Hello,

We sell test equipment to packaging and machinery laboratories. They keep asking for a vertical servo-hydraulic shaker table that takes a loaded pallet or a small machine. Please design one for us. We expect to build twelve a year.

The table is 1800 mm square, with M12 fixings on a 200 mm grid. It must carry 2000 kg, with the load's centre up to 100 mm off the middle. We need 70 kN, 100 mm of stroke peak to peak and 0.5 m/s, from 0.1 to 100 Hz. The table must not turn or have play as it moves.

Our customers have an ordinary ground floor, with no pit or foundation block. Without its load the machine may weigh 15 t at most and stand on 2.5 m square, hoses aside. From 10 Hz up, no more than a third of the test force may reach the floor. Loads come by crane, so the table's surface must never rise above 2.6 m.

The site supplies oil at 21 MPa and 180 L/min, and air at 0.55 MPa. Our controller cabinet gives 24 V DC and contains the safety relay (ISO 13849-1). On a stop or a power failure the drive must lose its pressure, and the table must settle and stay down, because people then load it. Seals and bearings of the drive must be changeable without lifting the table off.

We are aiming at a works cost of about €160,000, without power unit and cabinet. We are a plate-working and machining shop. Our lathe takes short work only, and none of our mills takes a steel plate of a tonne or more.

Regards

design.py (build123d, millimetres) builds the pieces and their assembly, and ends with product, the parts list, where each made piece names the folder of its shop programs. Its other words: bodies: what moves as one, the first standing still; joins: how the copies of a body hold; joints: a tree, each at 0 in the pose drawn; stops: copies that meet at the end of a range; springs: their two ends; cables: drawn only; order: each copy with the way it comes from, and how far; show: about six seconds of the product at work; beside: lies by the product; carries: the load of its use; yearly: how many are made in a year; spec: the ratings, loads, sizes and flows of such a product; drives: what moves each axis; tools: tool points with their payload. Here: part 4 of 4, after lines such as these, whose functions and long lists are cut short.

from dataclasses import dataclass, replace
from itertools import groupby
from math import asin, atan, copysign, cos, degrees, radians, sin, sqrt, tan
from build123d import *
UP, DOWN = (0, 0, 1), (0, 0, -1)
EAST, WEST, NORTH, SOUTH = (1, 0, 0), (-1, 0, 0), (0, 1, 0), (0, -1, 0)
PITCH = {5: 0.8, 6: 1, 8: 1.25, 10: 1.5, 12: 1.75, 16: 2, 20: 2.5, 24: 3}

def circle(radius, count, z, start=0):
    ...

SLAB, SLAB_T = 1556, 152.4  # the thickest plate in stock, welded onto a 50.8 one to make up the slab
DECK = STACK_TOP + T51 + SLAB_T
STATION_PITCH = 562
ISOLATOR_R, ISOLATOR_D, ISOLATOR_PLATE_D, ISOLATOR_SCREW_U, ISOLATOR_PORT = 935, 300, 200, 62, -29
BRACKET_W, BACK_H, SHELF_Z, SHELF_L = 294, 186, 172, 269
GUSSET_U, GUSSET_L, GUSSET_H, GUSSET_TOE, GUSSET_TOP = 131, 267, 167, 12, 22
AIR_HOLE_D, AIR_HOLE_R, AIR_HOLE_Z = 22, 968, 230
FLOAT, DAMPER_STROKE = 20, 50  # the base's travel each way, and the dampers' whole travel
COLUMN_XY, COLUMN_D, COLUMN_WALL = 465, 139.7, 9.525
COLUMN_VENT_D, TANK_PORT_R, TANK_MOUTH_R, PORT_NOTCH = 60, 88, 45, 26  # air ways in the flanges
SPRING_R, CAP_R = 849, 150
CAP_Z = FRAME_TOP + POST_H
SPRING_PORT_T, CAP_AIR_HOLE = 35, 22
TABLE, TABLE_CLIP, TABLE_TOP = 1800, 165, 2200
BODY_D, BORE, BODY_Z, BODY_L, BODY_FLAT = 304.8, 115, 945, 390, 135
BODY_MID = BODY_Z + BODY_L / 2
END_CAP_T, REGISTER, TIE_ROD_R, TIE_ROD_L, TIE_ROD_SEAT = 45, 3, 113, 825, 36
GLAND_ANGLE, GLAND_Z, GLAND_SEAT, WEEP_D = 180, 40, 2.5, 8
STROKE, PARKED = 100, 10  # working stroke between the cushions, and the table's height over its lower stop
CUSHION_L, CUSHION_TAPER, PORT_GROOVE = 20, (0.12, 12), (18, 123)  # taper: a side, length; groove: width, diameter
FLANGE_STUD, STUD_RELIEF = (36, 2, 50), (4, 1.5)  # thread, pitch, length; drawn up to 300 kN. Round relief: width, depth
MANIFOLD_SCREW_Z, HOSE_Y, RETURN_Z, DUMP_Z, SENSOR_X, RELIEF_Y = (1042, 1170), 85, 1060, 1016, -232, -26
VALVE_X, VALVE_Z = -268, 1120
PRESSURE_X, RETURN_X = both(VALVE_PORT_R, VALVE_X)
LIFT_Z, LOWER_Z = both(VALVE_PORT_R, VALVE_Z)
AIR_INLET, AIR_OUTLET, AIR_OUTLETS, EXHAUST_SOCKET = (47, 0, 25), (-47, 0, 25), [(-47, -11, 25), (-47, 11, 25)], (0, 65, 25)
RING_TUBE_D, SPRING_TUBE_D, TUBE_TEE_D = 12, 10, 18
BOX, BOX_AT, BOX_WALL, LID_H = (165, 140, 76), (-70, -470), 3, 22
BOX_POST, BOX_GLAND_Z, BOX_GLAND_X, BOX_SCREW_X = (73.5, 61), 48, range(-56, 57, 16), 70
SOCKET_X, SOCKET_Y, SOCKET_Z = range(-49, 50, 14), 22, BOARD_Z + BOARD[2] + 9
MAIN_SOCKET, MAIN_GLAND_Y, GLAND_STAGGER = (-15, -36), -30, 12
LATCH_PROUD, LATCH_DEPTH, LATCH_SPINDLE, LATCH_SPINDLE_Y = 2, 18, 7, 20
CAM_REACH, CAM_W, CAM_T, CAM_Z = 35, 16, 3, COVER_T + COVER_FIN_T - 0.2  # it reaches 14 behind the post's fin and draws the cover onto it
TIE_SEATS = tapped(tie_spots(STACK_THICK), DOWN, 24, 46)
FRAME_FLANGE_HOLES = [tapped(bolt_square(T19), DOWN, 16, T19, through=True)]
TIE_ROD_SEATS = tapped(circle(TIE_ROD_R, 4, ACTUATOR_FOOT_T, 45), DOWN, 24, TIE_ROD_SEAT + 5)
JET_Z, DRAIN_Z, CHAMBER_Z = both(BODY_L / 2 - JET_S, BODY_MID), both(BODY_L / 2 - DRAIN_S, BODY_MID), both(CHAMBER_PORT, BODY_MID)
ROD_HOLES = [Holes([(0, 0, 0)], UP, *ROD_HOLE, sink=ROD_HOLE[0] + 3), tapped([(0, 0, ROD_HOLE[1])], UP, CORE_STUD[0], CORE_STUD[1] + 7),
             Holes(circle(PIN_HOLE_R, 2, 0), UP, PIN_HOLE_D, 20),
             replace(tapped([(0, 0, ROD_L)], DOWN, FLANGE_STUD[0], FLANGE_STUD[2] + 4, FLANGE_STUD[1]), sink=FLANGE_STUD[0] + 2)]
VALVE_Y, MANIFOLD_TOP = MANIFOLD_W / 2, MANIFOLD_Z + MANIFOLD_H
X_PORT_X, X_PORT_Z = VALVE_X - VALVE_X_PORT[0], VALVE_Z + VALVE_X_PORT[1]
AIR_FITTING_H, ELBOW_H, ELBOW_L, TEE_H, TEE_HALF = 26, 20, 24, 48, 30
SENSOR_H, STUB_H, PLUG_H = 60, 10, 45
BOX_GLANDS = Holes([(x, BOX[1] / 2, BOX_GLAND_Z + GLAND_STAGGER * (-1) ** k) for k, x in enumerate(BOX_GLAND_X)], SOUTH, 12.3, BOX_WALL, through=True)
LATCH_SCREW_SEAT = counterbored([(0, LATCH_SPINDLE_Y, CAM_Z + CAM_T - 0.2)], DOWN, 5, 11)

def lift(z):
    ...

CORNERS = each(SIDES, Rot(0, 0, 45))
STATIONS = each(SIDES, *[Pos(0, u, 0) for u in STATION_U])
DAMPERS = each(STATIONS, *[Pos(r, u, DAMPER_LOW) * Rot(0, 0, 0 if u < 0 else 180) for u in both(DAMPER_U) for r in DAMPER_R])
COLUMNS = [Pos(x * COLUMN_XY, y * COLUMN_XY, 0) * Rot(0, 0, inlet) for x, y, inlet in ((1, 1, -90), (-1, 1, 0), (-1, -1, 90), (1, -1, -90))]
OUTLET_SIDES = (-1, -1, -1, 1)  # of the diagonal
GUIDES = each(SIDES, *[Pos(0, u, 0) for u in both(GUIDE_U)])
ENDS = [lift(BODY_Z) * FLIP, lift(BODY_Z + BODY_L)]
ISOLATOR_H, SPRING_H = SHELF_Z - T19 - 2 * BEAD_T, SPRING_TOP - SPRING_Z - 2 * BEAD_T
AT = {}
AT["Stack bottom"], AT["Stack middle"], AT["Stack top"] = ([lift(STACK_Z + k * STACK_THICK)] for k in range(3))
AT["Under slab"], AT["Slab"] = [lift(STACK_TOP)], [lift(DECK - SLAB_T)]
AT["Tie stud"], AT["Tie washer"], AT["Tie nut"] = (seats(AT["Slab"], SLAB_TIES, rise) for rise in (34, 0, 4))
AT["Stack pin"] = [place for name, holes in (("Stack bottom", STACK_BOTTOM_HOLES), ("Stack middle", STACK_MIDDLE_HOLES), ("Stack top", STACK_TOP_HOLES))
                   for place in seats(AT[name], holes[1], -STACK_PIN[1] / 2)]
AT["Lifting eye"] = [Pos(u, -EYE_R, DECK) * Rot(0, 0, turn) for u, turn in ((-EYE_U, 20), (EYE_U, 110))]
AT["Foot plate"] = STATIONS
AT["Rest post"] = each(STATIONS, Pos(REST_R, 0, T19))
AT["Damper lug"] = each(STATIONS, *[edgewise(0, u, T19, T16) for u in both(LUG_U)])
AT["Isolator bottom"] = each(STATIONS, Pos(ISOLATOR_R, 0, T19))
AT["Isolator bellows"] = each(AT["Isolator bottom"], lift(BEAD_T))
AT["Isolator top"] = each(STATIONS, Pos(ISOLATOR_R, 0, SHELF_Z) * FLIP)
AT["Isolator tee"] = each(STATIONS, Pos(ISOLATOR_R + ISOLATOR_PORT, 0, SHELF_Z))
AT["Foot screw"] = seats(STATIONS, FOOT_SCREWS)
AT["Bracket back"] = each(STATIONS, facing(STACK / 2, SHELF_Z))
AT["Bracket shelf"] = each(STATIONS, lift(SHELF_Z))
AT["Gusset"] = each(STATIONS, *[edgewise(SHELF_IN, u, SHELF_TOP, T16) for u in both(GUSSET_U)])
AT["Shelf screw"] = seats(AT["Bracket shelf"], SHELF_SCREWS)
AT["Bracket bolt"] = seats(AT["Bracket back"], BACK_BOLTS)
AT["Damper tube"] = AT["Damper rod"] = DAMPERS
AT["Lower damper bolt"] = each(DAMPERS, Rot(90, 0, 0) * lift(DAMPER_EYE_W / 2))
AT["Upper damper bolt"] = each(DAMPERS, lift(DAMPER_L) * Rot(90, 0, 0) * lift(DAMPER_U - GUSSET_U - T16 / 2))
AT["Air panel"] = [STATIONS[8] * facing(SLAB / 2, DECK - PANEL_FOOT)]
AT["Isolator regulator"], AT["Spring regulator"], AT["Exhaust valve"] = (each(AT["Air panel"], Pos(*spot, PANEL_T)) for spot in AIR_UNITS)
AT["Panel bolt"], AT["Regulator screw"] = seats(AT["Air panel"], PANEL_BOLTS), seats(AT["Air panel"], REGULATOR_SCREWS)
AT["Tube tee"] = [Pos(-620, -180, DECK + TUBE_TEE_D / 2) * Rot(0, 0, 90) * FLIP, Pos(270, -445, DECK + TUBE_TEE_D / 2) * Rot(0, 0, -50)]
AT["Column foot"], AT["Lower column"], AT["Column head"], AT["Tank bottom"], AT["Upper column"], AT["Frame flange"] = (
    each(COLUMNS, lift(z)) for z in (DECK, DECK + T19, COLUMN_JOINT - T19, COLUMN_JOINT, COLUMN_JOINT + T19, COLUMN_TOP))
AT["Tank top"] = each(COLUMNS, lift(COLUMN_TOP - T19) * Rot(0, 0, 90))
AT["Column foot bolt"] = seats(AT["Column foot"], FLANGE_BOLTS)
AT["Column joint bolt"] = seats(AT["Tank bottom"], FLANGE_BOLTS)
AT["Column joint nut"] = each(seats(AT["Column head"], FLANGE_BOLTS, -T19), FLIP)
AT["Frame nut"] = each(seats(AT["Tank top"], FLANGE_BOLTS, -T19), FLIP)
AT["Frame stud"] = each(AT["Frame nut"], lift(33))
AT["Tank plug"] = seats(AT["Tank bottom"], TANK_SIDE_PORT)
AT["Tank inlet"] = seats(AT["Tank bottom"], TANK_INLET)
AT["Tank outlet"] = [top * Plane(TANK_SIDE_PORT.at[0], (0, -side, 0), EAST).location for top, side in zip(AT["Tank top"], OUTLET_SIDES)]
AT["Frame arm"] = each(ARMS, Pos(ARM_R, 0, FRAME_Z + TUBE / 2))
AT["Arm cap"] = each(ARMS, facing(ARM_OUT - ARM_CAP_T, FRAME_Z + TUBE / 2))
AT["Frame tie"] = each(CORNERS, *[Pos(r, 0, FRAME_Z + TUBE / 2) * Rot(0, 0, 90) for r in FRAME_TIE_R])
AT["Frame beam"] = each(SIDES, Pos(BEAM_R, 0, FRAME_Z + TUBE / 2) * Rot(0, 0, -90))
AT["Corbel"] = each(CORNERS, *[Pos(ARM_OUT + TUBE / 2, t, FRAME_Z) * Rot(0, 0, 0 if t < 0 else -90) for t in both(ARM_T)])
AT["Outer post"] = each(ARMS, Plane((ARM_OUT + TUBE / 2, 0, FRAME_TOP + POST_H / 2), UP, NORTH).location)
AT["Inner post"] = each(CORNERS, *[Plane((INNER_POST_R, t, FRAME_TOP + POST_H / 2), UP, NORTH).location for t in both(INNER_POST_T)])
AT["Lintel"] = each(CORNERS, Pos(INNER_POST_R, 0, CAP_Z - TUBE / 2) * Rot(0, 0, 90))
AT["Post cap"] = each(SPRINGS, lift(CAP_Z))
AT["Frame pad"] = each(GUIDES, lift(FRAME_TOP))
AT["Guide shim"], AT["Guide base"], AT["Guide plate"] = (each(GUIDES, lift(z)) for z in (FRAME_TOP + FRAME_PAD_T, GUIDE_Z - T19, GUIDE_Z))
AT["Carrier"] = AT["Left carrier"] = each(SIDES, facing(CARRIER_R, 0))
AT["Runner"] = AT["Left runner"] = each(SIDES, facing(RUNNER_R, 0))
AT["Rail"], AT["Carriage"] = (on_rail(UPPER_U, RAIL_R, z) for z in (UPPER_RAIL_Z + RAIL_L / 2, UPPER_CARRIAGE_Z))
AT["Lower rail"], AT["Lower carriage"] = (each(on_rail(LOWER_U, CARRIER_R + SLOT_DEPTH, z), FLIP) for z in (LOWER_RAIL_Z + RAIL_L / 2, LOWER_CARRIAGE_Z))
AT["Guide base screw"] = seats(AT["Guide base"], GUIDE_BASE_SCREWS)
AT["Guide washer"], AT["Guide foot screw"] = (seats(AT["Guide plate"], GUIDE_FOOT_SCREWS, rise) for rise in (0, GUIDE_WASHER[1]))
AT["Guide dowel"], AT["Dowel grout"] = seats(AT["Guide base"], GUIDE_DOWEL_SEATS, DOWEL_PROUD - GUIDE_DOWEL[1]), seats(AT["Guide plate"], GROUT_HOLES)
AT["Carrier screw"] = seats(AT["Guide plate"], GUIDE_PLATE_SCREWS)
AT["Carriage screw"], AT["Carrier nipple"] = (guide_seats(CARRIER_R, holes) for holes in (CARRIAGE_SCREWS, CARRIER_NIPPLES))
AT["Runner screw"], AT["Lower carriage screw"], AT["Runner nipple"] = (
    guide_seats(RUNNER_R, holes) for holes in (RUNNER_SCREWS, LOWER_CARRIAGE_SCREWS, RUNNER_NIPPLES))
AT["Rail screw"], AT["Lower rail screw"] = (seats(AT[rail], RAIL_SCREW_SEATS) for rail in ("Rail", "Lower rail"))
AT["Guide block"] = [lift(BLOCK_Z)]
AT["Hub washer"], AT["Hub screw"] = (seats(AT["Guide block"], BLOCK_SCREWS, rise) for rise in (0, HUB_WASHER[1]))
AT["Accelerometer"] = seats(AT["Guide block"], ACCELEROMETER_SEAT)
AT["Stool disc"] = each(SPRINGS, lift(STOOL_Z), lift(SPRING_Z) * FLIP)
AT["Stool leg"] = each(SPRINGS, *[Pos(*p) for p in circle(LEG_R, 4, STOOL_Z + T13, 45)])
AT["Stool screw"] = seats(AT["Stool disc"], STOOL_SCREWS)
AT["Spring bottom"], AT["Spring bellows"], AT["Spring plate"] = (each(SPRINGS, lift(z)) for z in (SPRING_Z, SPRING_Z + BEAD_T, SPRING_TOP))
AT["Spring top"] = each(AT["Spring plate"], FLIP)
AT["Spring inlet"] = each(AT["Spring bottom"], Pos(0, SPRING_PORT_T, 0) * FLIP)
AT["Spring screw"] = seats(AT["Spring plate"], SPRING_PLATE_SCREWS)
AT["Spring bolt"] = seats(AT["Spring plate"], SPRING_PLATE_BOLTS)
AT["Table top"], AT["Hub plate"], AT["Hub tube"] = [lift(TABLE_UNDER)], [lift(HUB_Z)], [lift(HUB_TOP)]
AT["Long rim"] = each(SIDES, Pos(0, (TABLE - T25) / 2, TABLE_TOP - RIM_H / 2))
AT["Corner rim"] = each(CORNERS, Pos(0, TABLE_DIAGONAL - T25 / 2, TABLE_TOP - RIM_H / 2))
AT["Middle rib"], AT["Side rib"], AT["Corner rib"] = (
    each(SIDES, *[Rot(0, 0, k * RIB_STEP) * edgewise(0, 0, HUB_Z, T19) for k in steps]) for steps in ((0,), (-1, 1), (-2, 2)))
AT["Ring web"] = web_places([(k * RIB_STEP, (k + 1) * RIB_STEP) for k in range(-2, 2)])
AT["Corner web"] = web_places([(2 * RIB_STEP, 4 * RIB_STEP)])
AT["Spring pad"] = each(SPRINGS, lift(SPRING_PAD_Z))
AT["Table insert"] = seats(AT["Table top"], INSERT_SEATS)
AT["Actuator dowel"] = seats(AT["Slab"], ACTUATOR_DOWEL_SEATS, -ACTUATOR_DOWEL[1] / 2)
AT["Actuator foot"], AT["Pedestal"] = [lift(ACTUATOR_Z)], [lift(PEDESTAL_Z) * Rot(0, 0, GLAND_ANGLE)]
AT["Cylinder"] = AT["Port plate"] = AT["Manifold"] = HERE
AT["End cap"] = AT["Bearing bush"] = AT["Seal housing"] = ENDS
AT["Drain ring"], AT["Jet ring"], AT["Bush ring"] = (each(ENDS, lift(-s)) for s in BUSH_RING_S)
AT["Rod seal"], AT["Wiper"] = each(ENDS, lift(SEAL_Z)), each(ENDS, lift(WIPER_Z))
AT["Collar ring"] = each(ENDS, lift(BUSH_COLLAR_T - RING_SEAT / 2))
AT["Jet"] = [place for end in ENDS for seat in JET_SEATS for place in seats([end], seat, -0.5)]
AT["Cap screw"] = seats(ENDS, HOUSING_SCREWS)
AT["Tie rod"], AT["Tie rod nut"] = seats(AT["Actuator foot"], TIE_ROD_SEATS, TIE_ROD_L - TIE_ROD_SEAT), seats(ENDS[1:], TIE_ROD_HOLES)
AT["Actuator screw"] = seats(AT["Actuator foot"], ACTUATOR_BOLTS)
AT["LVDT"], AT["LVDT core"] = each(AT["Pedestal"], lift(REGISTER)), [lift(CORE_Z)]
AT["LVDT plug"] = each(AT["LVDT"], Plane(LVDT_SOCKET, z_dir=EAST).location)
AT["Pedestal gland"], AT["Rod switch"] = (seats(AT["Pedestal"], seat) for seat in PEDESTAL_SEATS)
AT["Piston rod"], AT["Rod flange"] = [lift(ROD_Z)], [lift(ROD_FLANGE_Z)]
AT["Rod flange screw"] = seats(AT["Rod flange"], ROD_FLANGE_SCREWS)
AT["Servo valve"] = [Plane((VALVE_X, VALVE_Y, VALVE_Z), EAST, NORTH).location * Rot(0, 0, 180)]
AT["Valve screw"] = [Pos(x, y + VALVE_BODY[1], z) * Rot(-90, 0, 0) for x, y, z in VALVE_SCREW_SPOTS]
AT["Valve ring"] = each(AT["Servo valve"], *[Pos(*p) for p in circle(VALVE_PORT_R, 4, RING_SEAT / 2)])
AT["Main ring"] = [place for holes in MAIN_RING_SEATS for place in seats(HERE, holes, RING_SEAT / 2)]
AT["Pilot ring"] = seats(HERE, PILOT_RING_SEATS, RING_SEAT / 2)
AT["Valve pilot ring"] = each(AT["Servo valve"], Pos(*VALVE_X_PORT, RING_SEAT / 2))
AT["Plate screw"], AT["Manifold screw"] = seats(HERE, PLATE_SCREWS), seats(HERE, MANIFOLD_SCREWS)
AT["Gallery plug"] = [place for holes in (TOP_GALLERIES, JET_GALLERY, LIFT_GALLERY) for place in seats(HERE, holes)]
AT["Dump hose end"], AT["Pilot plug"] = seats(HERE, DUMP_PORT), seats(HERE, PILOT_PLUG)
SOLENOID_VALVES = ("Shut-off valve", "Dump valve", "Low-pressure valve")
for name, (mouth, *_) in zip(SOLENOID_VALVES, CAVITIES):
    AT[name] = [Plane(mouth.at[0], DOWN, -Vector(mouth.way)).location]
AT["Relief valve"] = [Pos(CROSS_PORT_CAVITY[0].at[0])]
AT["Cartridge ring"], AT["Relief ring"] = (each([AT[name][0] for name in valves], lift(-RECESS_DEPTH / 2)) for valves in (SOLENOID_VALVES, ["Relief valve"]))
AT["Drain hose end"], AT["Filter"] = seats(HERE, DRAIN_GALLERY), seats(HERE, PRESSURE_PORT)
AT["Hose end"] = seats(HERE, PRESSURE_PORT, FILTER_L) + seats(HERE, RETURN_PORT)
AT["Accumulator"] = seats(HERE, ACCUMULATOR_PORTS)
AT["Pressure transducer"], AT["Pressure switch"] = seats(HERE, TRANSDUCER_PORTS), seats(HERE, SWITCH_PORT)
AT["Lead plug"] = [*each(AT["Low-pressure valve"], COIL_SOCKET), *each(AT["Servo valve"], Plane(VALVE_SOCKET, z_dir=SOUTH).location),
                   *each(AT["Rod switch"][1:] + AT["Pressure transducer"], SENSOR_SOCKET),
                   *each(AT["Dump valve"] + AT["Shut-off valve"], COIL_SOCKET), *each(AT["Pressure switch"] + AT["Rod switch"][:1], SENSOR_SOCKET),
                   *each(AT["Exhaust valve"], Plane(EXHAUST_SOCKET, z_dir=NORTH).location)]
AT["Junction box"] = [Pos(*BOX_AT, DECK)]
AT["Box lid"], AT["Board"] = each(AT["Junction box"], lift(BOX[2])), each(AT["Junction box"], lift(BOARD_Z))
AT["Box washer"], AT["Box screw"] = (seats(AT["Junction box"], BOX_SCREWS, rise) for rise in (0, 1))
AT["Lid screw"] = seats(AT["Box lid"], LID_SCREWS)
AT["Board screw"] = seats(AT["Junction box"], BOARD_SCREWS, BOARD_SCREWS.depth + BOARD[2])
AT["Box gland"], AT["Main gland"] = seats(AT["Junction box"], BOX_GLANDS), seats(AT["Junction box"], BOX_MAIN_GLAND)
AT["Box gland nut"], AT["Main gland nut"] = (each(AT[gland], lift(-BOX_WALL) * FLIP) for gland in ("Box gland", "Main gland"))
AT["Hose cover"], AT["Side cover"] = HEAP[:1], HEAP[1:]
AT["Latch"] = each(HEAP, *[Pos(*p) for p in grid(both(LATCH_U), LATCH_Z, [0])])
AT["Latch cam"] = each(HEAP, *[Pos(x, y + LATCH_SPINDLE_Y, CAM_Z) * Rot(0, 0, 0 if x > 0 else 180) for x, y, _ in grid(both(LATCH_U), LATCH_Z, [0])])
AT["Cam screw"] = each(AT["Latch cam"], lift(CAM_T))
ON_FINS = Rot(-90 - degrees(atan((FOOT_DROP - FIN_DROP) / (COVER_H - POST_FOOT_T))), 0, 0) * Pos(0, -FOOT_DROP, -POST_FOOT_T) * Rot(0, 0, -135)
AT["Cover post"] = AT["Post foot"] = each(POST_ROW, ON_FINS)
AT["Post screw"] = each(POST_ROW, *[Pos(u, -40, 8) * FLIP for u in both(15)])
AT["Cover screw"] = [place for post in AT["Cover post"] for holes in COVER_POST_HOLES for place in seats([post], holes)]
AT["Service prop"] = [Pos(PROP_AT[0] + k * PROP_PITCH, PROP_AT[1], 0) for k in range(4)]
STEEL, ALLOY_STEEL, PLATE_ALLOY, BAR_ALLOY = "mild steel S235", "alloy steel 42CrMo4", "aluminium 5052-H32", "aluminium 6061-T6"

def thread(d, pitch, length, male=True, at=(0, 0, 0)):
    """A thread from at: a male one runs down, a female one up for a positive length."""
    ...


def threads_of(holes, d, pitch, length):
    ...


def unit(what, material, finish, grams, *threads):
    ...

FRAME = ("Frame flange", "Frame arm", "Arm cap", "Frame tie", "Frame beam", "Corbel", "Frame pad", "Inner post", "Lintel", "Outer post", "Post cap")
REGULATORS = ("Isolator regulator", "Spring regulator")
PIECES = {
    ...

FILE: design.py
    # The latches hold a cover while its screws are out. They are drawn shut, and their quarter turn is no joint
    "Latch": unit("flush quarter-turn latch 24 x 74 with pop-up lever, snap-in", "zinc", "chrome", 70, *threads_of(LATCH_SCREW_SEAT, 5, PITCH[5], 11)),
    "Latch cam": unit(f"latch cam {CAM_REACH}, for a {LATCH_SPINDLE} mm square", STEEL, "zinc steel", 13),
    "Cover screw": unit("flanged panel screw M5 x 10, tall socket head, stainless", "stainless steel 303", "stainless steel", 7, thread(5, 0.8, 10)),
}
for piece, patterns in (("Stack bottom", [TIE_SEATS]), ("Frame flange", FRAME_FLANGE_HOLES), ("Actuator foot", [TIE_ROD_SEATS])):  # the studs' seats
    PIECES[piece]["threads"] = [inside for holes in patterns for inside in threads_of(holes, holes.thread, holes.pitch, holes.tap_depth)]
PIECES["Piston rod"]["threads"] = threads_of(ROD_HOLES[-1], *FLANGE_STUD)
PIECES["Rod flange"]["threads"] = [thread(*FLANGE_STUD)]


def named(piece, share=0, of=1):
    """The copies of a piece; or, with them dealt into equal shares, one share."""
    count = len(AT[piece]) // of
    return [f"{piece}-{share * count + k + 1}" for k in range(count)]


def every(*pieces, share=0, of=1):
    return [copy for piece in pieces for copy in named(piece, share, of)]


def point(place, x=0, y=0, z=0):
    return [round(v, 2) for v in (place * Pos(x, y, z)).position]


def way(place, direction=UP):
    return [round(v, 4) for v in (place * Pos(*direction)).position - place.position]


COVER_PIECES = ("Hose cover", "Side cover", "Latch", "Latch cam", "Cam screw", "Cover post", "Post foot", "Post screw", "Cover screw")
FLOOR_PIECES = ("Foot plate", "Rest post", "Damper lug", "Isolator bottom", "Isolator bellows", "Foot screw", "Damper rod", "Lower damper bolt",
                "Service prop", *COVER_PIECES)
TABLE_PIECES = ("Table top", "Long rim", "Corner rim", "Hub tube", "Hub plate", "Middle rib", "Side rib", "Corner rib", "Ring web", "Corner web", "Spring pad",
                "Table insert", "Guide block", "Hub washer", "Hub screw", "Runner", "Left runner", "Runner screw", "Runner nipple", "Rail", "Rail screw",
                "Lower carriage", "Lower carriage screw", "Accelerometer",
                "Spring top", "Spring plate", "Spring screw", "Spring bolt", "Piston rod", "Rod flange", "Rod flange screw", "LVDT core")
BASE_PIECES = [piece for piece in PIECES if piece not in FLOOR_PIECES + TABLE_PIECES]


def welds(first, second, shares=1):
    """Fillet welds (MAG on steel, MIG on aluminium) between all copies of two pieces that are in the same share."""
    return [[a, b, "weld"] for k in range(shares) for a in named(first, k, shares) for b in named(second, k, shares)]


RIBS = ("Middle rib", "Side rib", "Corner rib")
RIB_ROW = [named(piece, k, 4)[at] for k in range(4) for piece, at in (("Corner rib", 0), ("Side rib", 0), ("Middle rib", 0), ("Side rib", 1), ("Corner rib", 1))]
WEB_ROW = [copy for k in range(4) for copy in every("Ring web", "Corner web", share=k, of=4)]
JOINS = [
    *welds("Under slab", "Slab"), *welds("Damper lug", "Foot plate", 12), *welds("Rest post", "Foot plate", 12),
    *welds("Bracket back", "Bracket shelf", 12), *welds("Gusset", "Bracket shelf", 12), *welds("Gusset", "Bracket back", 12),
    *welds("Lower column", "Column foot", 4), *welds("Lower column", "Column head", 4), *welds("Upper column", "Tank bottom", 4),
    *welds("Upper column", "Tank top", 4),
    *welds("Frame arm", "Frame flange", 4), *welds("Frame tie", "Frame arm", 4), *welds("Arm cap", "Frame arm", 8), *welds("Corbel", "Arm cap", 8),
    *welds("Outer post", "Corbel", 8),
    *welds("Inner post", "Frame arm", 8), *welds("Lintel", "Inner post", 4), *welds("Post cap", "Lintel", 4),
    *welds("Post cap", "Outer post", 4), *welds("Post cap", "Inner post", 4), *welds("Frame pad", "Frame beam", 4),
    *[[f"Frame beam-{k + 1}", f"Frame arm-{(2 * k + step) % 8 + 1}", "weld"] for k in range(4) for step in (-1, 0)],
    *welds("Stool leg", "Stool disc", 4), *welds("Cover post", "Post foot", 4),
    *[weld for piece in ("Long rim", "Corner rim", "Hub tube", "Ring web", "Corner web", "Spring pad", *RIBS) for weld in welds(piece, "Table top")],
    *[weld for piece in RIBS for weld in welds(piece, "Hub tube") + welds(piece, "Hub plate")], *welds("Hub tube", "Hub plate"),
    *[[copy, RIB_ROW[k + step - len(RIB_ROW)], "weld"] for k, copy in enumerate(WEB_ROW) for step in (0, 1)],
    *[[copy, f"Long rim-{(k - 1) % 4 + 1}", "weld"] for k in range(4) for copy in every(*RIBS, share=k, of=4)],
    *[[f"Corner rim-{k + 1}", f"Long rim-{(k + step) % 4 + 1}", "weld"] for k in range(4) for step in (0, 1)],
    *[[pin, f"{piece}-1", "press"] for k, piece in enumerate(("Stack bottom", "Stack middle", "Stack top")) for pin in named("Stack pin", k, 3)],
    *[[dowel, "Slab-1", "press"] for dowel in named("Actuator dowel")],
    *[[dowel, base, "press"] for k, base in enumerate(named("Guide base")) for dowel in named("Guide dowel", k, 8)],
    *[[grout, guide, "glue"] for k, guide in enumerate(named("Guide plate")) for grout in named("Dowel grout", k, 8)],
    *[[latch, panel, "snap"] for k, panel in enumerate(every("Hose cover", "Side cover")) for latch in named("Latch", k, 4)],
    *[[upper, lower, "rests"] for upper, lower in zip(named("Latch")[4:], named("Latch"))], *[[tee, "Slab-1", "rests"] for tee in named("Tube tee")],
]


# ---------------------------------------------------------------- order of assembly
def put(copy_names, direction=UP, travel=100):
    return {"put": list(copy_names), "from": list(direction), "travel": travel}


def drive(piece, travel, share=0, of=1, back=False):
    """Screws, nuts and fittings go in along their own axes, those of one direction in one step."""
    ways = sorted((way(AT[piece][int(copy.rpartition("-")[2]) - 1], DOWN if back else UP), copy) for copy in named(piece, share, of))
    return [put([copy for _, copy in alike], direction, travel) for direction, alike in groupby(ways, key=lambda pair: pair[0])]


def bring(copy, *spots):
    """For a screw or nut in a close corner: the points of its way out, from its place on."""
    return {"put": [copy], "path": [[round(v, 2) for v in Vector(b) - Vector(a)] for a, b in zip(((0, 0, 0), *spots), spots)]}


def beside_column(piece, rise):
    """Along its axis, away from its column, and out between the columns."""
    for copy, place in zip(named(piece), AT[piece]):
        x, y, _ = point(place)
        dx, dy = (1.2 * (v - copysign(COLUMN_XY, v)) for v in (x, y))
        yield bring(copy, (0, 0, rise), (dx, dy, rise), (dx + copysign(SLAB / 2, x), dy, rise))


def under_block():
    """Down, out of the block's pocket, and out between two guides."""
    for copy, place in zip(named("Rod flange screw"), AT["Rod flange screw"]):
        x, y, _ = point(place)
        lane = Vector(0, copysign(1, y)) if y else Vector(copysign(1, x), 0)
        yield bring(copy, (0, 0, -125), *[lane * r - Vector(x, y, 125) for r in (150, TABLE / 2)])


def round_spring():
    """Down, away from the bellows, and out under the ribs."""
    for k, corner in enumerate(CORNERS):
        for copy, (x, y, _) in zip(named("Spring bolt", k, 4), circle(30, 6, 0, 30)):
            yield bring(copy, *[point(corner, *spot) for spot in ((0, 0, -36), (x, y, -36), (x, y, -240), (x, copysign(TABLE / 2, y), -240))])


def group(name, *steps):
    return {"group": name, "steps": list(steps)}


def station(k):
    """A foot, an isolator, a bracket and four dampers are built aside and bolted as one to the stack, which lies on blocks till then."""
    one, out = {"share": k, "of": 12}, way(STATIONS[k], EAST)
    dampers = [put([f"Damper tube-{n}", f"Damper rod-{n}"], way(DAMPERS[n - 1], SOUTH), 80) for n in range(4 * k + 1, 4 * k + 5)]
    return [group(f"bracket {k + 1}", put(named("Bracket shelf", **one)), put(named("Bracket back", **one), way(STATIONS[k], WEST)),
                  put(named("Gusset", **one), UP, 200)),
            group(f"station {k + 1}", put(named("Foot plate", **one)), put(every("Rest post", "Damper lug", **one)),
                  put(every("Isolator bottom", "Isolator bellows", "Isolator top", **one), out, 320), *drive("Foot screw", 40, **one),
                  put([f"@bracket {k + 1}"]), *drive("Shelf screw", 40, **one), *dampers, *drive("Lower damper bolt", 45, **one),
                  *drive("Upper damper bolt", 80, **one)),
            put([f"@station {k + 1}"], out)]


def column(k):
    one = {"share": k, "of": 4}
    return [group(f"lower column {k + 1}", *[put(named(piece, **one)) for piece in ("Column foot", "Lower column", "Column head")]),
            group(f"upper column {k + 1}", *[put(named(piece, **one)) for piece in ("Tank bottom", "Upper column", "Tank top")],
                  *[step for piece in ("Tank plug", "Tank inlet", "Tank outlet") for step in drive(piece, 20, **one)]),
            put([f"@lower column {k + 1}"]), put([f"@upper column {k + 1}"])]


def load_spring(k):
    one = {"share": k, "of": 4}
    lower_disc, upper_disc = named("Stool disc", **one)
    return [group(f"load spring {k + 1}", put([lower_disc]), put(named("Stool leg", **one)), put([upper_disc]),
                  put(every("Spring bottom", "Spring bellows", "Spring top", **one)), put(named("Stool screw", 2 * k + 1, 8), DOWN, 30),
                  *drive("Spring inlet", 20, **one), put(named("Spring plate", **one)), *drive("Spring screw", 35, **one)),
            put([f"@load spring {k + 1}"]), put(named("Stool screw", 2 * k, 8), UP, 30)]


def runner(k):
    """It takes its carriage on the bench, since that is screwed on from behind."""
    one, out = {"share": k, "of": 8}, way(GUIDES[k], EAST)
    return [group(f"runner {k + 1}", put(named(("Left runner", "Runner")[k % 2], k // 2, 4)), put(named("Lower carriage", **one), out, 60),
                  *drive("Lower carriage screw", 40, **one), *drive("Runner nipple", 15, **one)),
            put([f"@runner {k + 1}"], out, 140)]


def carrier(k):
    """It slides on from below: its carriage onto the runner's rail, and its rail into the runner's carriage."""
    one, inward = {"share": k, "of": 8}, way(GUIDES[k], WEST)
    return [group(f"carrier {k + 1}", put(named(("Left carrier", "Carrier")[k % 2], k // 2, 4)), put(every("Carriage", "Lower rail", **one), inward, 60),
                  *drive("Carriage screw", 30, **one), *drive("Lower rail screw", 50, **one), *drive("Carrier nipple", 15, **one)),
            put([f"@carrier {k + 1}"], DOWN, 360)]


def guide(k):
    """It is shimmed and shifted until it meets its carrier without strain, screwed down and tried over the whole travel.
    Then the dowels are driven into its base, and the resin is poured round them."""
    one, out = {"share": k, "of": 8}, way(GUIDES[k], EAST)

    def from_outside(piece, rise):
        return {"put": named(piece, **one), "path": [[0, 0, rise], [600 * v for v in out]]}

    return [from_outside("Guide plate", 10), *drive("Carrier screw", 45, **one), from_outside("Guide washer", 10), from_outside("Guide foot screw", 60),
            from_outside("Guide dowel", 70), {"put": named("Dowel grout", **one), "in_place": "poured"}]


def cylinder_end(k):
    """The bush with its jets and rings, and the housing with its seals, are made ready aside."""
    one, inward, outward = {"share": k, "of": 2}, way(ENDS[k], DOWN), way(ENDS[k])
    return [group(f"bush {k + 1}", put(named("Bearing bush", **one)), *drive("Jet", 20, **one),
                  *[put(named(ring, **one), inward, 120) for ring in ("Drain ring", "Jet ring", "Bush ring")], put(named("Collar ring", **one), outward, 10)),
            group(f"housing {k + 1}", put(named("Seal housing", **one)), put(named("Rod seal", **one), inward, 40), put(named("Wiper", **one), outward, 40))]


def cartridge_valve(valve, ring):
    """Its O-ring is rolled over the thread before it is screwed in."""
    out = way(AT[valve][0])
    return [group(valve.lower(), put(named(valve)), put([ring], [-v for v in out], 80)), put([f"@{valve.lower()}"], out, 80)]


ORDER = [
    *[step for k, piece in enumerate(("Stack bottom", "Stack middle", "Stack top")) for step in (put(named(piece)), put(named("Stack pin", k, 3)))],
    group("slab", put(["Under slab-1"]), put(["Slab-1"])), put(["@slab"]),
    *drive("Tie stud", 480), *drive("Tie washer", 50), *drive("Tie nut", 50), *drive("Lifting eye", 40),
    *[step for k in range(12) for step in station(k)], *drive("Bracket bolt", 55), *drive("Isolator tee", 50),

    group("rod", put(["Piston rod-1"]), put(["LVDT core-1"], DOWN, 150)),
    *cylinder_end(0), *cylinder_end(1),
    group("cylinder", put(["Cylinder-1"]), put(["@rod"], UP, 700), put(["@bush 1"], DOWN, 400), put(["@bush 2"], UP, 380),
          put(["End cap-1"], DOWN, 300), put(["@housing 1"], DOWN, 280), *drive("Cap screw", 50, 0, 2),
          put(["End cap-2"], UP, 280), put(["@housing 2"], UP, 240), *drive("Cap screw", 50, 1, 2), put(["Rod flange-1"])),
    group("actuator", put(["Actuator foot-1"]), *drive("LVDT", 30), *drive("LVDT plug", 20), put(["Pedestal-1"], UP, 260), put(["@cylinder"], UP, 280),
          *drive("Tie rod", TIE_ROD_L), *drive("Tie rod nut", 45)),
    *drive("Actuator dowel", 30), put(["@actuator"]), *drive("Actuator screw", 100), *drive("Pedestal gland", 20), *drive("Rod switch", 120),
    group("port plate", put(["Port plate-1"]), *drive("Gallery plug", 25), *drive("Drain hose end", 25), *drive("Main ring", 10), *drive("Pilot ring", 10)),
    put(["@port plate"], WEST), *drive("Plate screw", 90),
    group("valve", put(["Servo valve-1"]), put(every("Valve ring", "Valve pilot ring"), SOUTH, 10)),
    group("manifold", put(["Manifold-1"]), *drive("Pilot plug", 25), *drive("Dump hose end", 25),
          *[step for pair in zip((*SOLENOID_VALVES, "Relief valve"), every("Cartridge ring", "Relief ring")) for step in cartridge_valve(*pair)],
          put(["@valve"], NORTH), *drive("Valve screw", 95), *drive("Pressure switch", 25), *drive("Pressure transducer", 25), *drive("Accumulator", 30)),
    put(["@manifold"], WEST, 250), *drive("Manifold screw", 170), *drive("Filter", 30), *drive("Hose end", 30),
    put(["Junction box-1"]), *drive("Box washer", 90), *drive("Box screw", 90), put(["Board-1"]), *drive("Board screw", 80),
    *[step for piece in ("Box gland", "Main gland", "Box gland nut", "Main gland nut") for step in drive(piece, 15)],
    put(["Box lid-1"], UP, 30), *drive("Lid screw", 45), put(named("Tube tee"), UP, 1200),

    *[step for k in range(4) for step in column(k)],
    *beside_column("Column foot bolt", 55), *beside_column("Column joint bolt", 70), *beside_column("Column joint nut", -30),
    group("frame", *[put(named(piece), UP, 120) for piece in FRAME]),
    put(["@frame"], UP, 250), *drive("Frame stud", 45), *beside_column("Frame nut", -45),
    put(named("Guide shim")), put(named("Guide base")), *drive("Guide base screw", 40),
    *[step for k in range(4) for step in load_spring(k)],

    group("table", put(["Table top-1"]), put(["Hub tube-1"], DOWN), put(named("Spring pad"), DOWN), *[put(named(piece), DOWN, 420) for piece in RIBS],
          put(named("Ring web"), DOWN, 300), put(named("Corner web"), DOWN, 300), put(["Hub plate-1"], DOWN), put(named("Long rim"), UP, 120),
          put(named("Corner rim"), UP, 120),
          *drive("Table insert", 30), put(["Guide block-1"], DOWN), *drive("Hub washer", 40), *drive("Hub screw", 180), *drive("Accelerometer", 15),
          *[step for k in range(8) for step in runner(k)], *drive("Runner screw", 100), *drive("Rail", 100), *drive("Rail screw", 60),
          *[step for k in range(8) for step in carrier(k)]),
    put(["@table"], UP, 700), *under_block(), *round_spring(), *[step for k in range(8) for step in guide(k)],
    group("air panel", put(["Air panel-1"]), put(every(*REGULATORS, "Exhaust valve"), WEST), *drive("Regulator screw", 25)),
    put(["@air panel"], WEST), *drive("Panel bolt", 30), *drive("Lead plug", 20),

    *[step for k, panel in enumerate(every("Hose cover", "Side cover"))
      for step in (group(f"cover {k + 1}", put([panel]), put(named("Latch", k, 4), DOWN, 25), put(named("Latch cam", k, 4), UP, 20),
                         *drive("Cam screw", 20, k, 4)), put([f"@cover {k + 1}"]))],

    *[step for k in range(4) for step in (group(f"post {k + 1}", put(named("Cover post", k, 4)), put(named("Post foot", k, 4), way(ON_FINS, DOWN)),
                                                *drive("Cover screw", 15, k, 4)), put([f"@post {k + 1}"]))],
    put(named("Post screw")),
    put(named("Service prop")),
]


# ---------------------------------------------------------------- tubes, hoses and cables
def run(place, *spots, body="base"):
    """Points of a cable in the frame of a place: x, y, z and the direction there."""
    return [[body, point(place, *spot[:3]), way(place, Vector(spot[3:]).normalized())] for spot in spots]


def backward(points):
    return [[body, at, [-v for v in heading]] for body, at, heading in reversed(points)]


def out_of(piece, k, height, body="base"):
    return run(AT[piece][k], (0, 0, height, *UP), body=body)


def cable(d, finish, *runs):
    return {"d": d, "finish": finish, "through": [spot for points in runs for spot in points]}


GROUND, ON_DECK = Location(), lift(DECK)
BLUE, HOSE, SHEATH, GREY_SHEATH = "#1f5fc4 plastic", "black rubber", "black plastic", "light grey plastic"
HOSE_BEND, HOSE_STRAIGHT, HOSE_SLOPE = {38: 360, 25: 230}, 1.5, 50  # radius for DN25 and DN16; straight run behind a ferrule, in diameters
TEE_R, TEE_Z, RING_SAG_R, RING_SAG_Z, CORNER_SAG_R = ISOLATOR_R + ISOLATOR_PORT, SHELF_Z + TEE_H, 990, 210, 1215


def through_gusset(k, side):
    """From a station's tee out through one of its gussets."""
    return run(STATIONS[k], (TEE_R, side * TEE_HALF, TEE_Z, 0, side, 0), (AIR_HOLE_R, side * GUSSET_U, AIR_HOLE_Z, 0.25, side, 0))


def ring_tube(k):
    """From a station to the next, along a side or round a corner."""
    sag = run(CORNERS[k // 3], (CORNER_SAG_R, 0, RING_SAG_Z, *NORTH)) if k % 3 == 2 else run(STATIONS[k], (RING_SAG_R, STATION_PITCH / 2, RING_SAG_Z, *NORTH))
    return cable(12, BLUE, through_gusset(k, 1), sag, backward(through_gusset((k + 1) % 12, -1)))


def air_port(piece, port):
    return run(AT[piece][0], (*port, port[0], 0, 0))


def tee_end(k, x, y):
    return run(AT["Tube tee"][k], (x * TEE_HALF, y * TEE_HALF, 0, x, y, 0))


def up_to_tank(k):
    return run(COLUMNS[k], (TANK_PORT_R + 25, 0, DECK + 120, -0.35, 0, 1)) + backward(out_of("Tank inlet", k, AIR_FITTING_H))


def tank_to_spring(k):
    side = OUTLET_SIDES[k]
    between_posts = run(CORNERS[k], (850, side * 20, 1418, 1, -side * 0.25, 0.5), (905, 20, 1560, -0.1, 0.05, 1), (SPRING_R, SPRING_PORT_T, CAP_Z, *UP))
    return cable(10, BLUE, run(AT["Tank outlet"][k], (ELBOW_L, 0, ELBOW_H, *EAST)), between_posts, backward(out_of("Spring inlet", k, AIR_FITTING_H)))


def into_box(k):
    """Through a gland, and down to the socket behind it."""
    x, y, z = BOX_GLANDS.at[k]
    return run(AT["Junction box"][0], (x, y + 30, z, *SOUTH), (x, y - 12, z, *SOUTH), (SOCKET_X[k], SOCKET_Y, SOCKET_Z, 0, -0.3, -1))


def to_floor(d, y, x=-1500):
    return run(GROUND, (x + 150, y, d / 2 + 12, -1, 0, -0.2), (x, y, d / 2, *WEST), body="floor")


def to_cabinet(y):
    """Over the slab's edge and down to the floor, beside the hoses."""
    return run(GROUND, (-790, y, 625, -1, 0, -0.6), (-1130, y, 260, -0.55, 0, -1)) + to_floor(5, y, -1600)


def bend(x, y, z, radius):
    """Spots along a bend from level at x, y, z to the hoses' slope; a hollow one has a negative radius."""
    return [(x - radius * sin(a), y, z - radius * (1 - cos(a)), -cos(a), 0, -sin(a)) for a in (radians(HOSE_SLOPE * k / 2) for k in range(3))]


def hose(d, start, floor_y, level=0):
    """Westward from its start: a level run, a bend, the slope, and a second bend onto the floor."""
    (x, y, z), radius, slope = start[-1][1], HOSE_BEND[d], radians(HOSE_SLOPE)
    top = x - (level or HOSE_STRAIGHT * d)
    end = top - (z - d / 2) / tan(slope) - 2 * radius * tan(slope / 2)
    return cable(d, HOSE, start, run(GROUND, *bend(top, y, z, radius)), run(GROUND, *bend(end, floor_y, d / 2, -radius)[::-1], body="floor"))


def lead(k, *runs, d=5):
    return cable(d, SHEATH, out_of("Lead plug", k, PLUG_H), *runs)


CABLES = [
    # Shop air, 0.55 MPa: the lower regulator feeds both ends of the isolators' ring, the upper one the exhaust valve and the four load springs.
    # Under the full payload they stand at 0.33 and 0.18 MPa; neither gives more than 0.4
    *[ring_tube(k) for k in range(12) if k != 8],
    *[cable(d, BLUE, air_port(REGULATORS[k], AIR_INLET), run(GROUND, (-850 - 25 * k, -785 - 15 * k, 520 + 90 * k, -0.6, 0, -1),
                                                             (-1050 - 30 * k, -800 - 20 * k, 200, -0.5, 0, -1)), to_floor(d, -790 - 20 * k, -1400))
      for k, d in enumerate((RING_TUBE_D, SPRING_TUBE_D))],
    cable(12, BLUE, air_port("Isolator regulator", AIR_OUTLETS[0]),
          run(GROUND, (-835, -565, 510, *DOWN), (-860, -660, 440, *SOUTH), (-950, -820, 320, -0.4, 0, -1)), backward(through_gusset(8, 1))),
    cable(12, BLUE, air_port("Isolator regulator", AIR_OUTLETS[1]),
          run(GROUND, (-830, -540, 510, *DOWN), (-830, -660, 415, *SOUTH), (-830, -900, 300, 0.4, -1, -0.6)), backward(through_gusset(9, -1))),
    cable(10, BLUE, air_port("Spring regulator", AIR_OUTLET), backward(air_port("Exhaust valve", AIR_INLET))),
    cable(10, BLUE, air_port("Exhaust valve", AIR_OUTLETS[0]), run(ON_DECK, (-720, -380, 70, 0.8, 1, -0.5)), backward(tee_end(0, -1, 0))),
    cable(10, BLUE, air_port("Exhaust valve", AIR_OUTLETS[1]),
          run(ON_DECK, (-700, -360, 100, 1, 0.7, -0.5), (-450, -285, 22, 1, 0, -0.15), (-200, -290, 5, *EAST), (100, -320, 5, 1, -0.3, 0)),
          backward(tee_end(1, -1, 0))),
    cable(10, BLUE, tee_end(0, 0, 1), run(ON_DECK, (-480, -260, 45, 0.2, -1, 0.4)), up_to_tank(2)),
    cable(10, BLUE, tee_end(0, 1, 0), run(ON_DECK, (-480, 220, 7, 1, 0.7, 0), (-270, 370, 30, 0.1, 1, 0.35)), up_to_tank(1)),
    cable(10, BLUE, tee_end(1, 1, 0), run(ON_DECK, (370, -620, 35, 1, -0.4, 0.3)), up_to_tank(3)),
    cable(10, BLUE, tee_end(1, 0, 1), run(ON_DECK, (350, -200, 5, *NORTH), (440, 230, 10, 0.3, 1, 0.1)), up_to_tank(0)),
    *[tank_to_spring(k) for k in range(4)],
    # Oil: pressure, return, dump and leakage drain, to the power unit
    hose(38, out_of("Hose end", 0, 86), -HOSE_Y), hose(38, out_of("Hose end", 1, 86), HOSE_Y), hose(25, out_of("Dump hose end", 0, 67), 35),
    hose(25, out_of("Drain hose end", 0, 67) + run(GROUND, (-169, 33, 841, 0, 0.05, -1), (-187, 41, 751, -0.41, 0.1, -1), (-238, 47, 675, -1, 0.06, -1),
                                                   (-314, 50, 624, -1, 0.02, -0.41), (-404, 50, 606, *WEST)), -25, level=340),
    # Leads to the junction box: low-pressure valve, servo valve, both limit switches, both transducers, LVDT and accelerometer
    lead(0, run(ON_DECK, (-275, 170, 130, -0.3, -0.2, -1), (-325, 20, 4, *SOUTH), (-225, -245, 20, 0.6, -0.8, 0.2)), into_box(0)),
    lead(1, run(ON_DECK, (-265, 215, 130, -0.1, -0.4, -1), (-300, 30, 4, *SOUTH), (-200, -230, 20, 0.6, -0.8, 0.2)), into_box(1), d=6),
    lead(2, run(ON_DECK, (-300, -10, 160, 0, -1, -0.8), (-150, -275, 100, 0.6, -0.6, -0.2)), into_box(2)),
    lead(3, run(ON_DECK, (-335, -5, 240, 0, -0.1, -1), (-290, -150, 150, 0.6, -0.8, -0.2), (-125, -255, 115, 0.6, -0.5, -0.4)), into_box(3)),
    *[lead(4 + k, run(ON_DECK, (-210 + 15 * k, -270 - 20 * k, 420, 0.3, 0, -1), (-90 + 22 * k, -265, 120, 0.3, -0.2, -1)), into_box(4 + k)) for k in range(2)],
    cable(5, SHEATH, out_of("LVDT plug", 0, PLUG_H), run(AT["Pedestal"][0], (BODY_D / 2 + 30, 0, GLAND_Z, *EAST)),
          run(ON_DECK, (-235, -70, 85, 0, -1, -0.2), (-90, -250, 55, 0.8, -0.7, 0)), into_box(6)),
    cable(3, SHEATH, out_of("Accelerometer", 0, 32, "table"),
          run(GROUND, (270, -270, 1350, 1, -1, 0.6), (350, -350, 1270, *DOWN), (340, -340, 780, *DOWN), (80, -290, 640, -1, 0, -0.15)), into_box(7)),
    cable(11, GREY_SHEATH, run(AT["Junction box"][0], (*MAIN_SOCKET, SOCKET_Z, -0.7, 0, 0.8), (12 - BOX[0] / 2, MAIN_GLAND_Y, BOX_GLAND_Z, *WEST),
                               (-35 - BOX[0] / 2, MAIN_GLAND_Y, BOX_GLAND_Z, *WEST)),
          run(ON_DECK, (-360, -600, 7, -1, -0.3, 0), (-600, -605, 7, -1, 0.3, 0), (-690, -450, 7, -0.5, 1, 0), (-830, -310, -9, -1, 0.3, -0.6)),
          run(GROUND, (-1120, -281, 200, -0.6, 0, -1)), to_floor(11, -281)),
    # Leads of the stop circuit, to the cabinet: dump valve, shut-off valve, pressure switch, down switch and exhaust valve
    lead(6, run(GROUND, (-400, 150, 780, -1, -0.15, -0.5)), to_cabinet(120)),
    lead(7, run(GROUND, (-400, -165, 880, -0.8, 0.1, -0.7)), to_cabinet(-120)),
    lead(8, run(GROUND, (-560, -15, 980, -0.5, -0.15, -1)), to_cabinet(-48)),
    lead(9, run(GROUND, (-480, -45, 710, -1, -0.1, -0.25)), to_cabinet(-56)),
    lead(10, run(GROUND, (-880, -600, 800, -0.5, -0.3, -1), (-1080, -740, 300, -0.4, -0.2, -1)), to_floor(5, -770, -1400)),
]


def oil(start, end, bore=12):
    return {"of": "oil", "bar": SUPPLY_BAR, "in": start, "out": end, "bore": bore}


SUPPLY_BAR, PAYLOAD, OFF_CENTRE, RATED_FORCE, STALL_FORCE = 210, 2000, 100, 70000, 107000
BOTTOM, TOP = -PARKED, STROKE + 2 * CUSHION_L - PARKED
MIDDLE = (BOTTOM + TOP) / 2

product = {
    "name": "Vertical servo-hydraulic vibration shaker, 1800 mm table",
    "yearly": 12,
    "pieces": PIECES,
    "bodies": {"floor": every(*FLOOR_PIECES), "base": every(*BASE_PIECES), "table": every(*TABLE_PIECES)},
    "joins": JOINS,
    "joints": [
        # On its isolators the base can also sway and rock a little; only its rise is a joint
        {"name": "float", "type": "slide", "on": "floor", "moves": "base", "at": [0, 0, SHELF_Z], "axis": UP, "range": [-FLOAT, FLOAT]},
        {"name": "heave", "type": "slide", "on": "base", "moves": "table", "at": [0, 0, BODY_MID], "axis": UP, "range": [BOTTOM, TOP]},
    ],
    # The base comes down on all twelve rest posts, and rises until all the dampers are drawn out; one pair is named for each
    "stops": [{"joint": "float", "at": -FLOAT, "between": ["Stack bottom-1", "Rest post-1"]},
              {"joint": "float", "at": FLOAT, "between": ["Damper tube-1", "Damper rod-1"]},
              *[{"joint": "heave", "at": end, "between": ["Piston rod-1", copy]} for end, copy in zip((BOTTOM, TOP), named("Bearing bush"))]],
    "springs": [
        {"copy": copy, "from": [lower, point(place)], "to": [upper, point(place, z=height)]}
        for piece, lower, upper, height in (("Isolator bellows", "floor", "base", ISOLATOR_H), ("Spring bellows", "base", "table", SPRING_H))
        for copy, place in zip(named(piece), AT[piece])
    ],
    # 5106 mm2 of piston: 70 kN at 13.7 MPa across it, 107 kN at the 21 MPa supply, 153 L/min at 0.5 m/s
    "drives": [{"joint": "heave", "by": ["Cylinder-1", "Piston rod-1"], "rated": RATED_FORCE, "peak": STALL_FORCE, "speed": 500}],
    "tools": [{"on": "Table top-1", "at": [0, 0, TABLE_TOP], "payload_kg": PAYLOAD}],
    "carries": [{"on": ["Table top-1"], "newtons": 9.81 * PAYLOAD}],
    # Rails: 24 V 1.2 A from the controller's cabinet, by the grey cable (12 cores) to J1 and fuse F1; 15 V 30 mA from regulator U1;
    # 24 V 1.7 A from the cabinet's safety relay, straight to the three stop valves. Nothing of the stop passes the board or the grey cable.
    # Stop: the stop button and the barrier's switch lie in the two cross-monitored loops of a certified safety relay (ISO 13849-1, PL e).
    # It breaks both poles of shut-off valve (0.8 A), dump valve (0.8 A) and exhaust valve (0.1 A), each on a lead of its own, and drops
    # the pump's two contactors. It resets only as its button is let go, and only while its feedback loop is closed: the contactors'
    # mirror contacts, and the oil and air pressure switches at nought. A reset starts nothing.
    # After every stop the load springs are vented, and the table sinks onto its lower stop in about a minute. The barrier stays locked until
    # the down switch (Rod switch-1) and both pressure switches say so; loading then neither lifts nor drops the table.
    # For service a key releases it, once the table hangs from the crane and oil and air are locked off.
    # Start, by a button of its own: the pump runs up through the open dump valve; that shuts, and 35 bar feed bearings and pilot stage; with
    # the spool under control the shut-off valve opens and the springs fill. The table is set up at 35 bar (18 kN), then ramped to 210 in 10 s.
    # Low-pressure valve, 24 V 0.8 A and 0 to 10 V: J2. Servo valve, 24 V 0.3 A and +-10 V: J3. Limit switches (Rod switch-2 and -3), which
    # abort a test: J4 and J5. Chamber pressure transducers, 15 V: J6 and J7, to amplifier U2. LVDT, 24 V: J8. Accelerometer, 4 mA from the
    # controller: J9. Each of these has its own lead through one gland of the junction box, in the order of the sockets.
    # The screw plugs by which the leads end on the board's headers aren't drawn
    "cables": CABLES,
    "order": ORDER,
    "beside": every("Service prop", *[piece for piece in COVER_PIECES if piece != "Latch cam"]),
    "show": [{"move": {"heave": MIDDLE}, "seconds": 0.7},
             *[{"move": {"heave": MIDDLE + sign * reach, "float": -sign * reach / 12}, "seconds": seconds}
               for reach, seconds, cycles in ((STROKE / 2, 0.45, 2), (30, 0.25, 2), (15, 0.15, 3), (6, 0.1, 4)) for sign in (1, -1) * cycles],
             {"move": {"heave": 0, "float": 0}, "seconds": 0.8}],
    "spec": {
        "size": [None, None, TABLE_TOP],
        "grams": 13e6,
        "volts": 24, "watts": 70,
        "flows": [oil(point(AT["Hose end"][0], z=80), [PRESSURE_X, VALVE_Y - 5, VALVE_Z]),
                  oil(point(AT["Hose end"][0], z=80), [X_PORT_X, VALVE_Y - 5, X_PORT_Z], 8),
                  oil([RETURN_X, VALVE_Y - 5, VALVE_Z], point(AT["Hose end"][1], z=80)),
                  *[oil([VALVE_X, VALVE_Y - 5, valve_z], [-BORE / 2 - 10, 0, chamber_z]) for valve_z, chamber_z in zip((LIFT_Z, LOWER_Z), CHAMBER_Z)],
                  {"of": "air", "bar": 6, "in": point(AT["Tank inlet"][0], z=20), "out": point(AT["Tank outlet"][0], ELBOW_L - 5, 0, ELBOW_H), "bore": 5}],
        "loads": [{"in": "Cylinder-1", "bar": SUPPLY_BAR}, {"in": "Upper column-1", "bar": 6}, {"joint": "heave", "newtons": STALL_FORCE},
                  {"on": "Table top-1", "newtons": RATED_FORCE, "way": DOWN, "at": [OFF_CENTRE, 0, TABLE_TOP]}],
    },
}
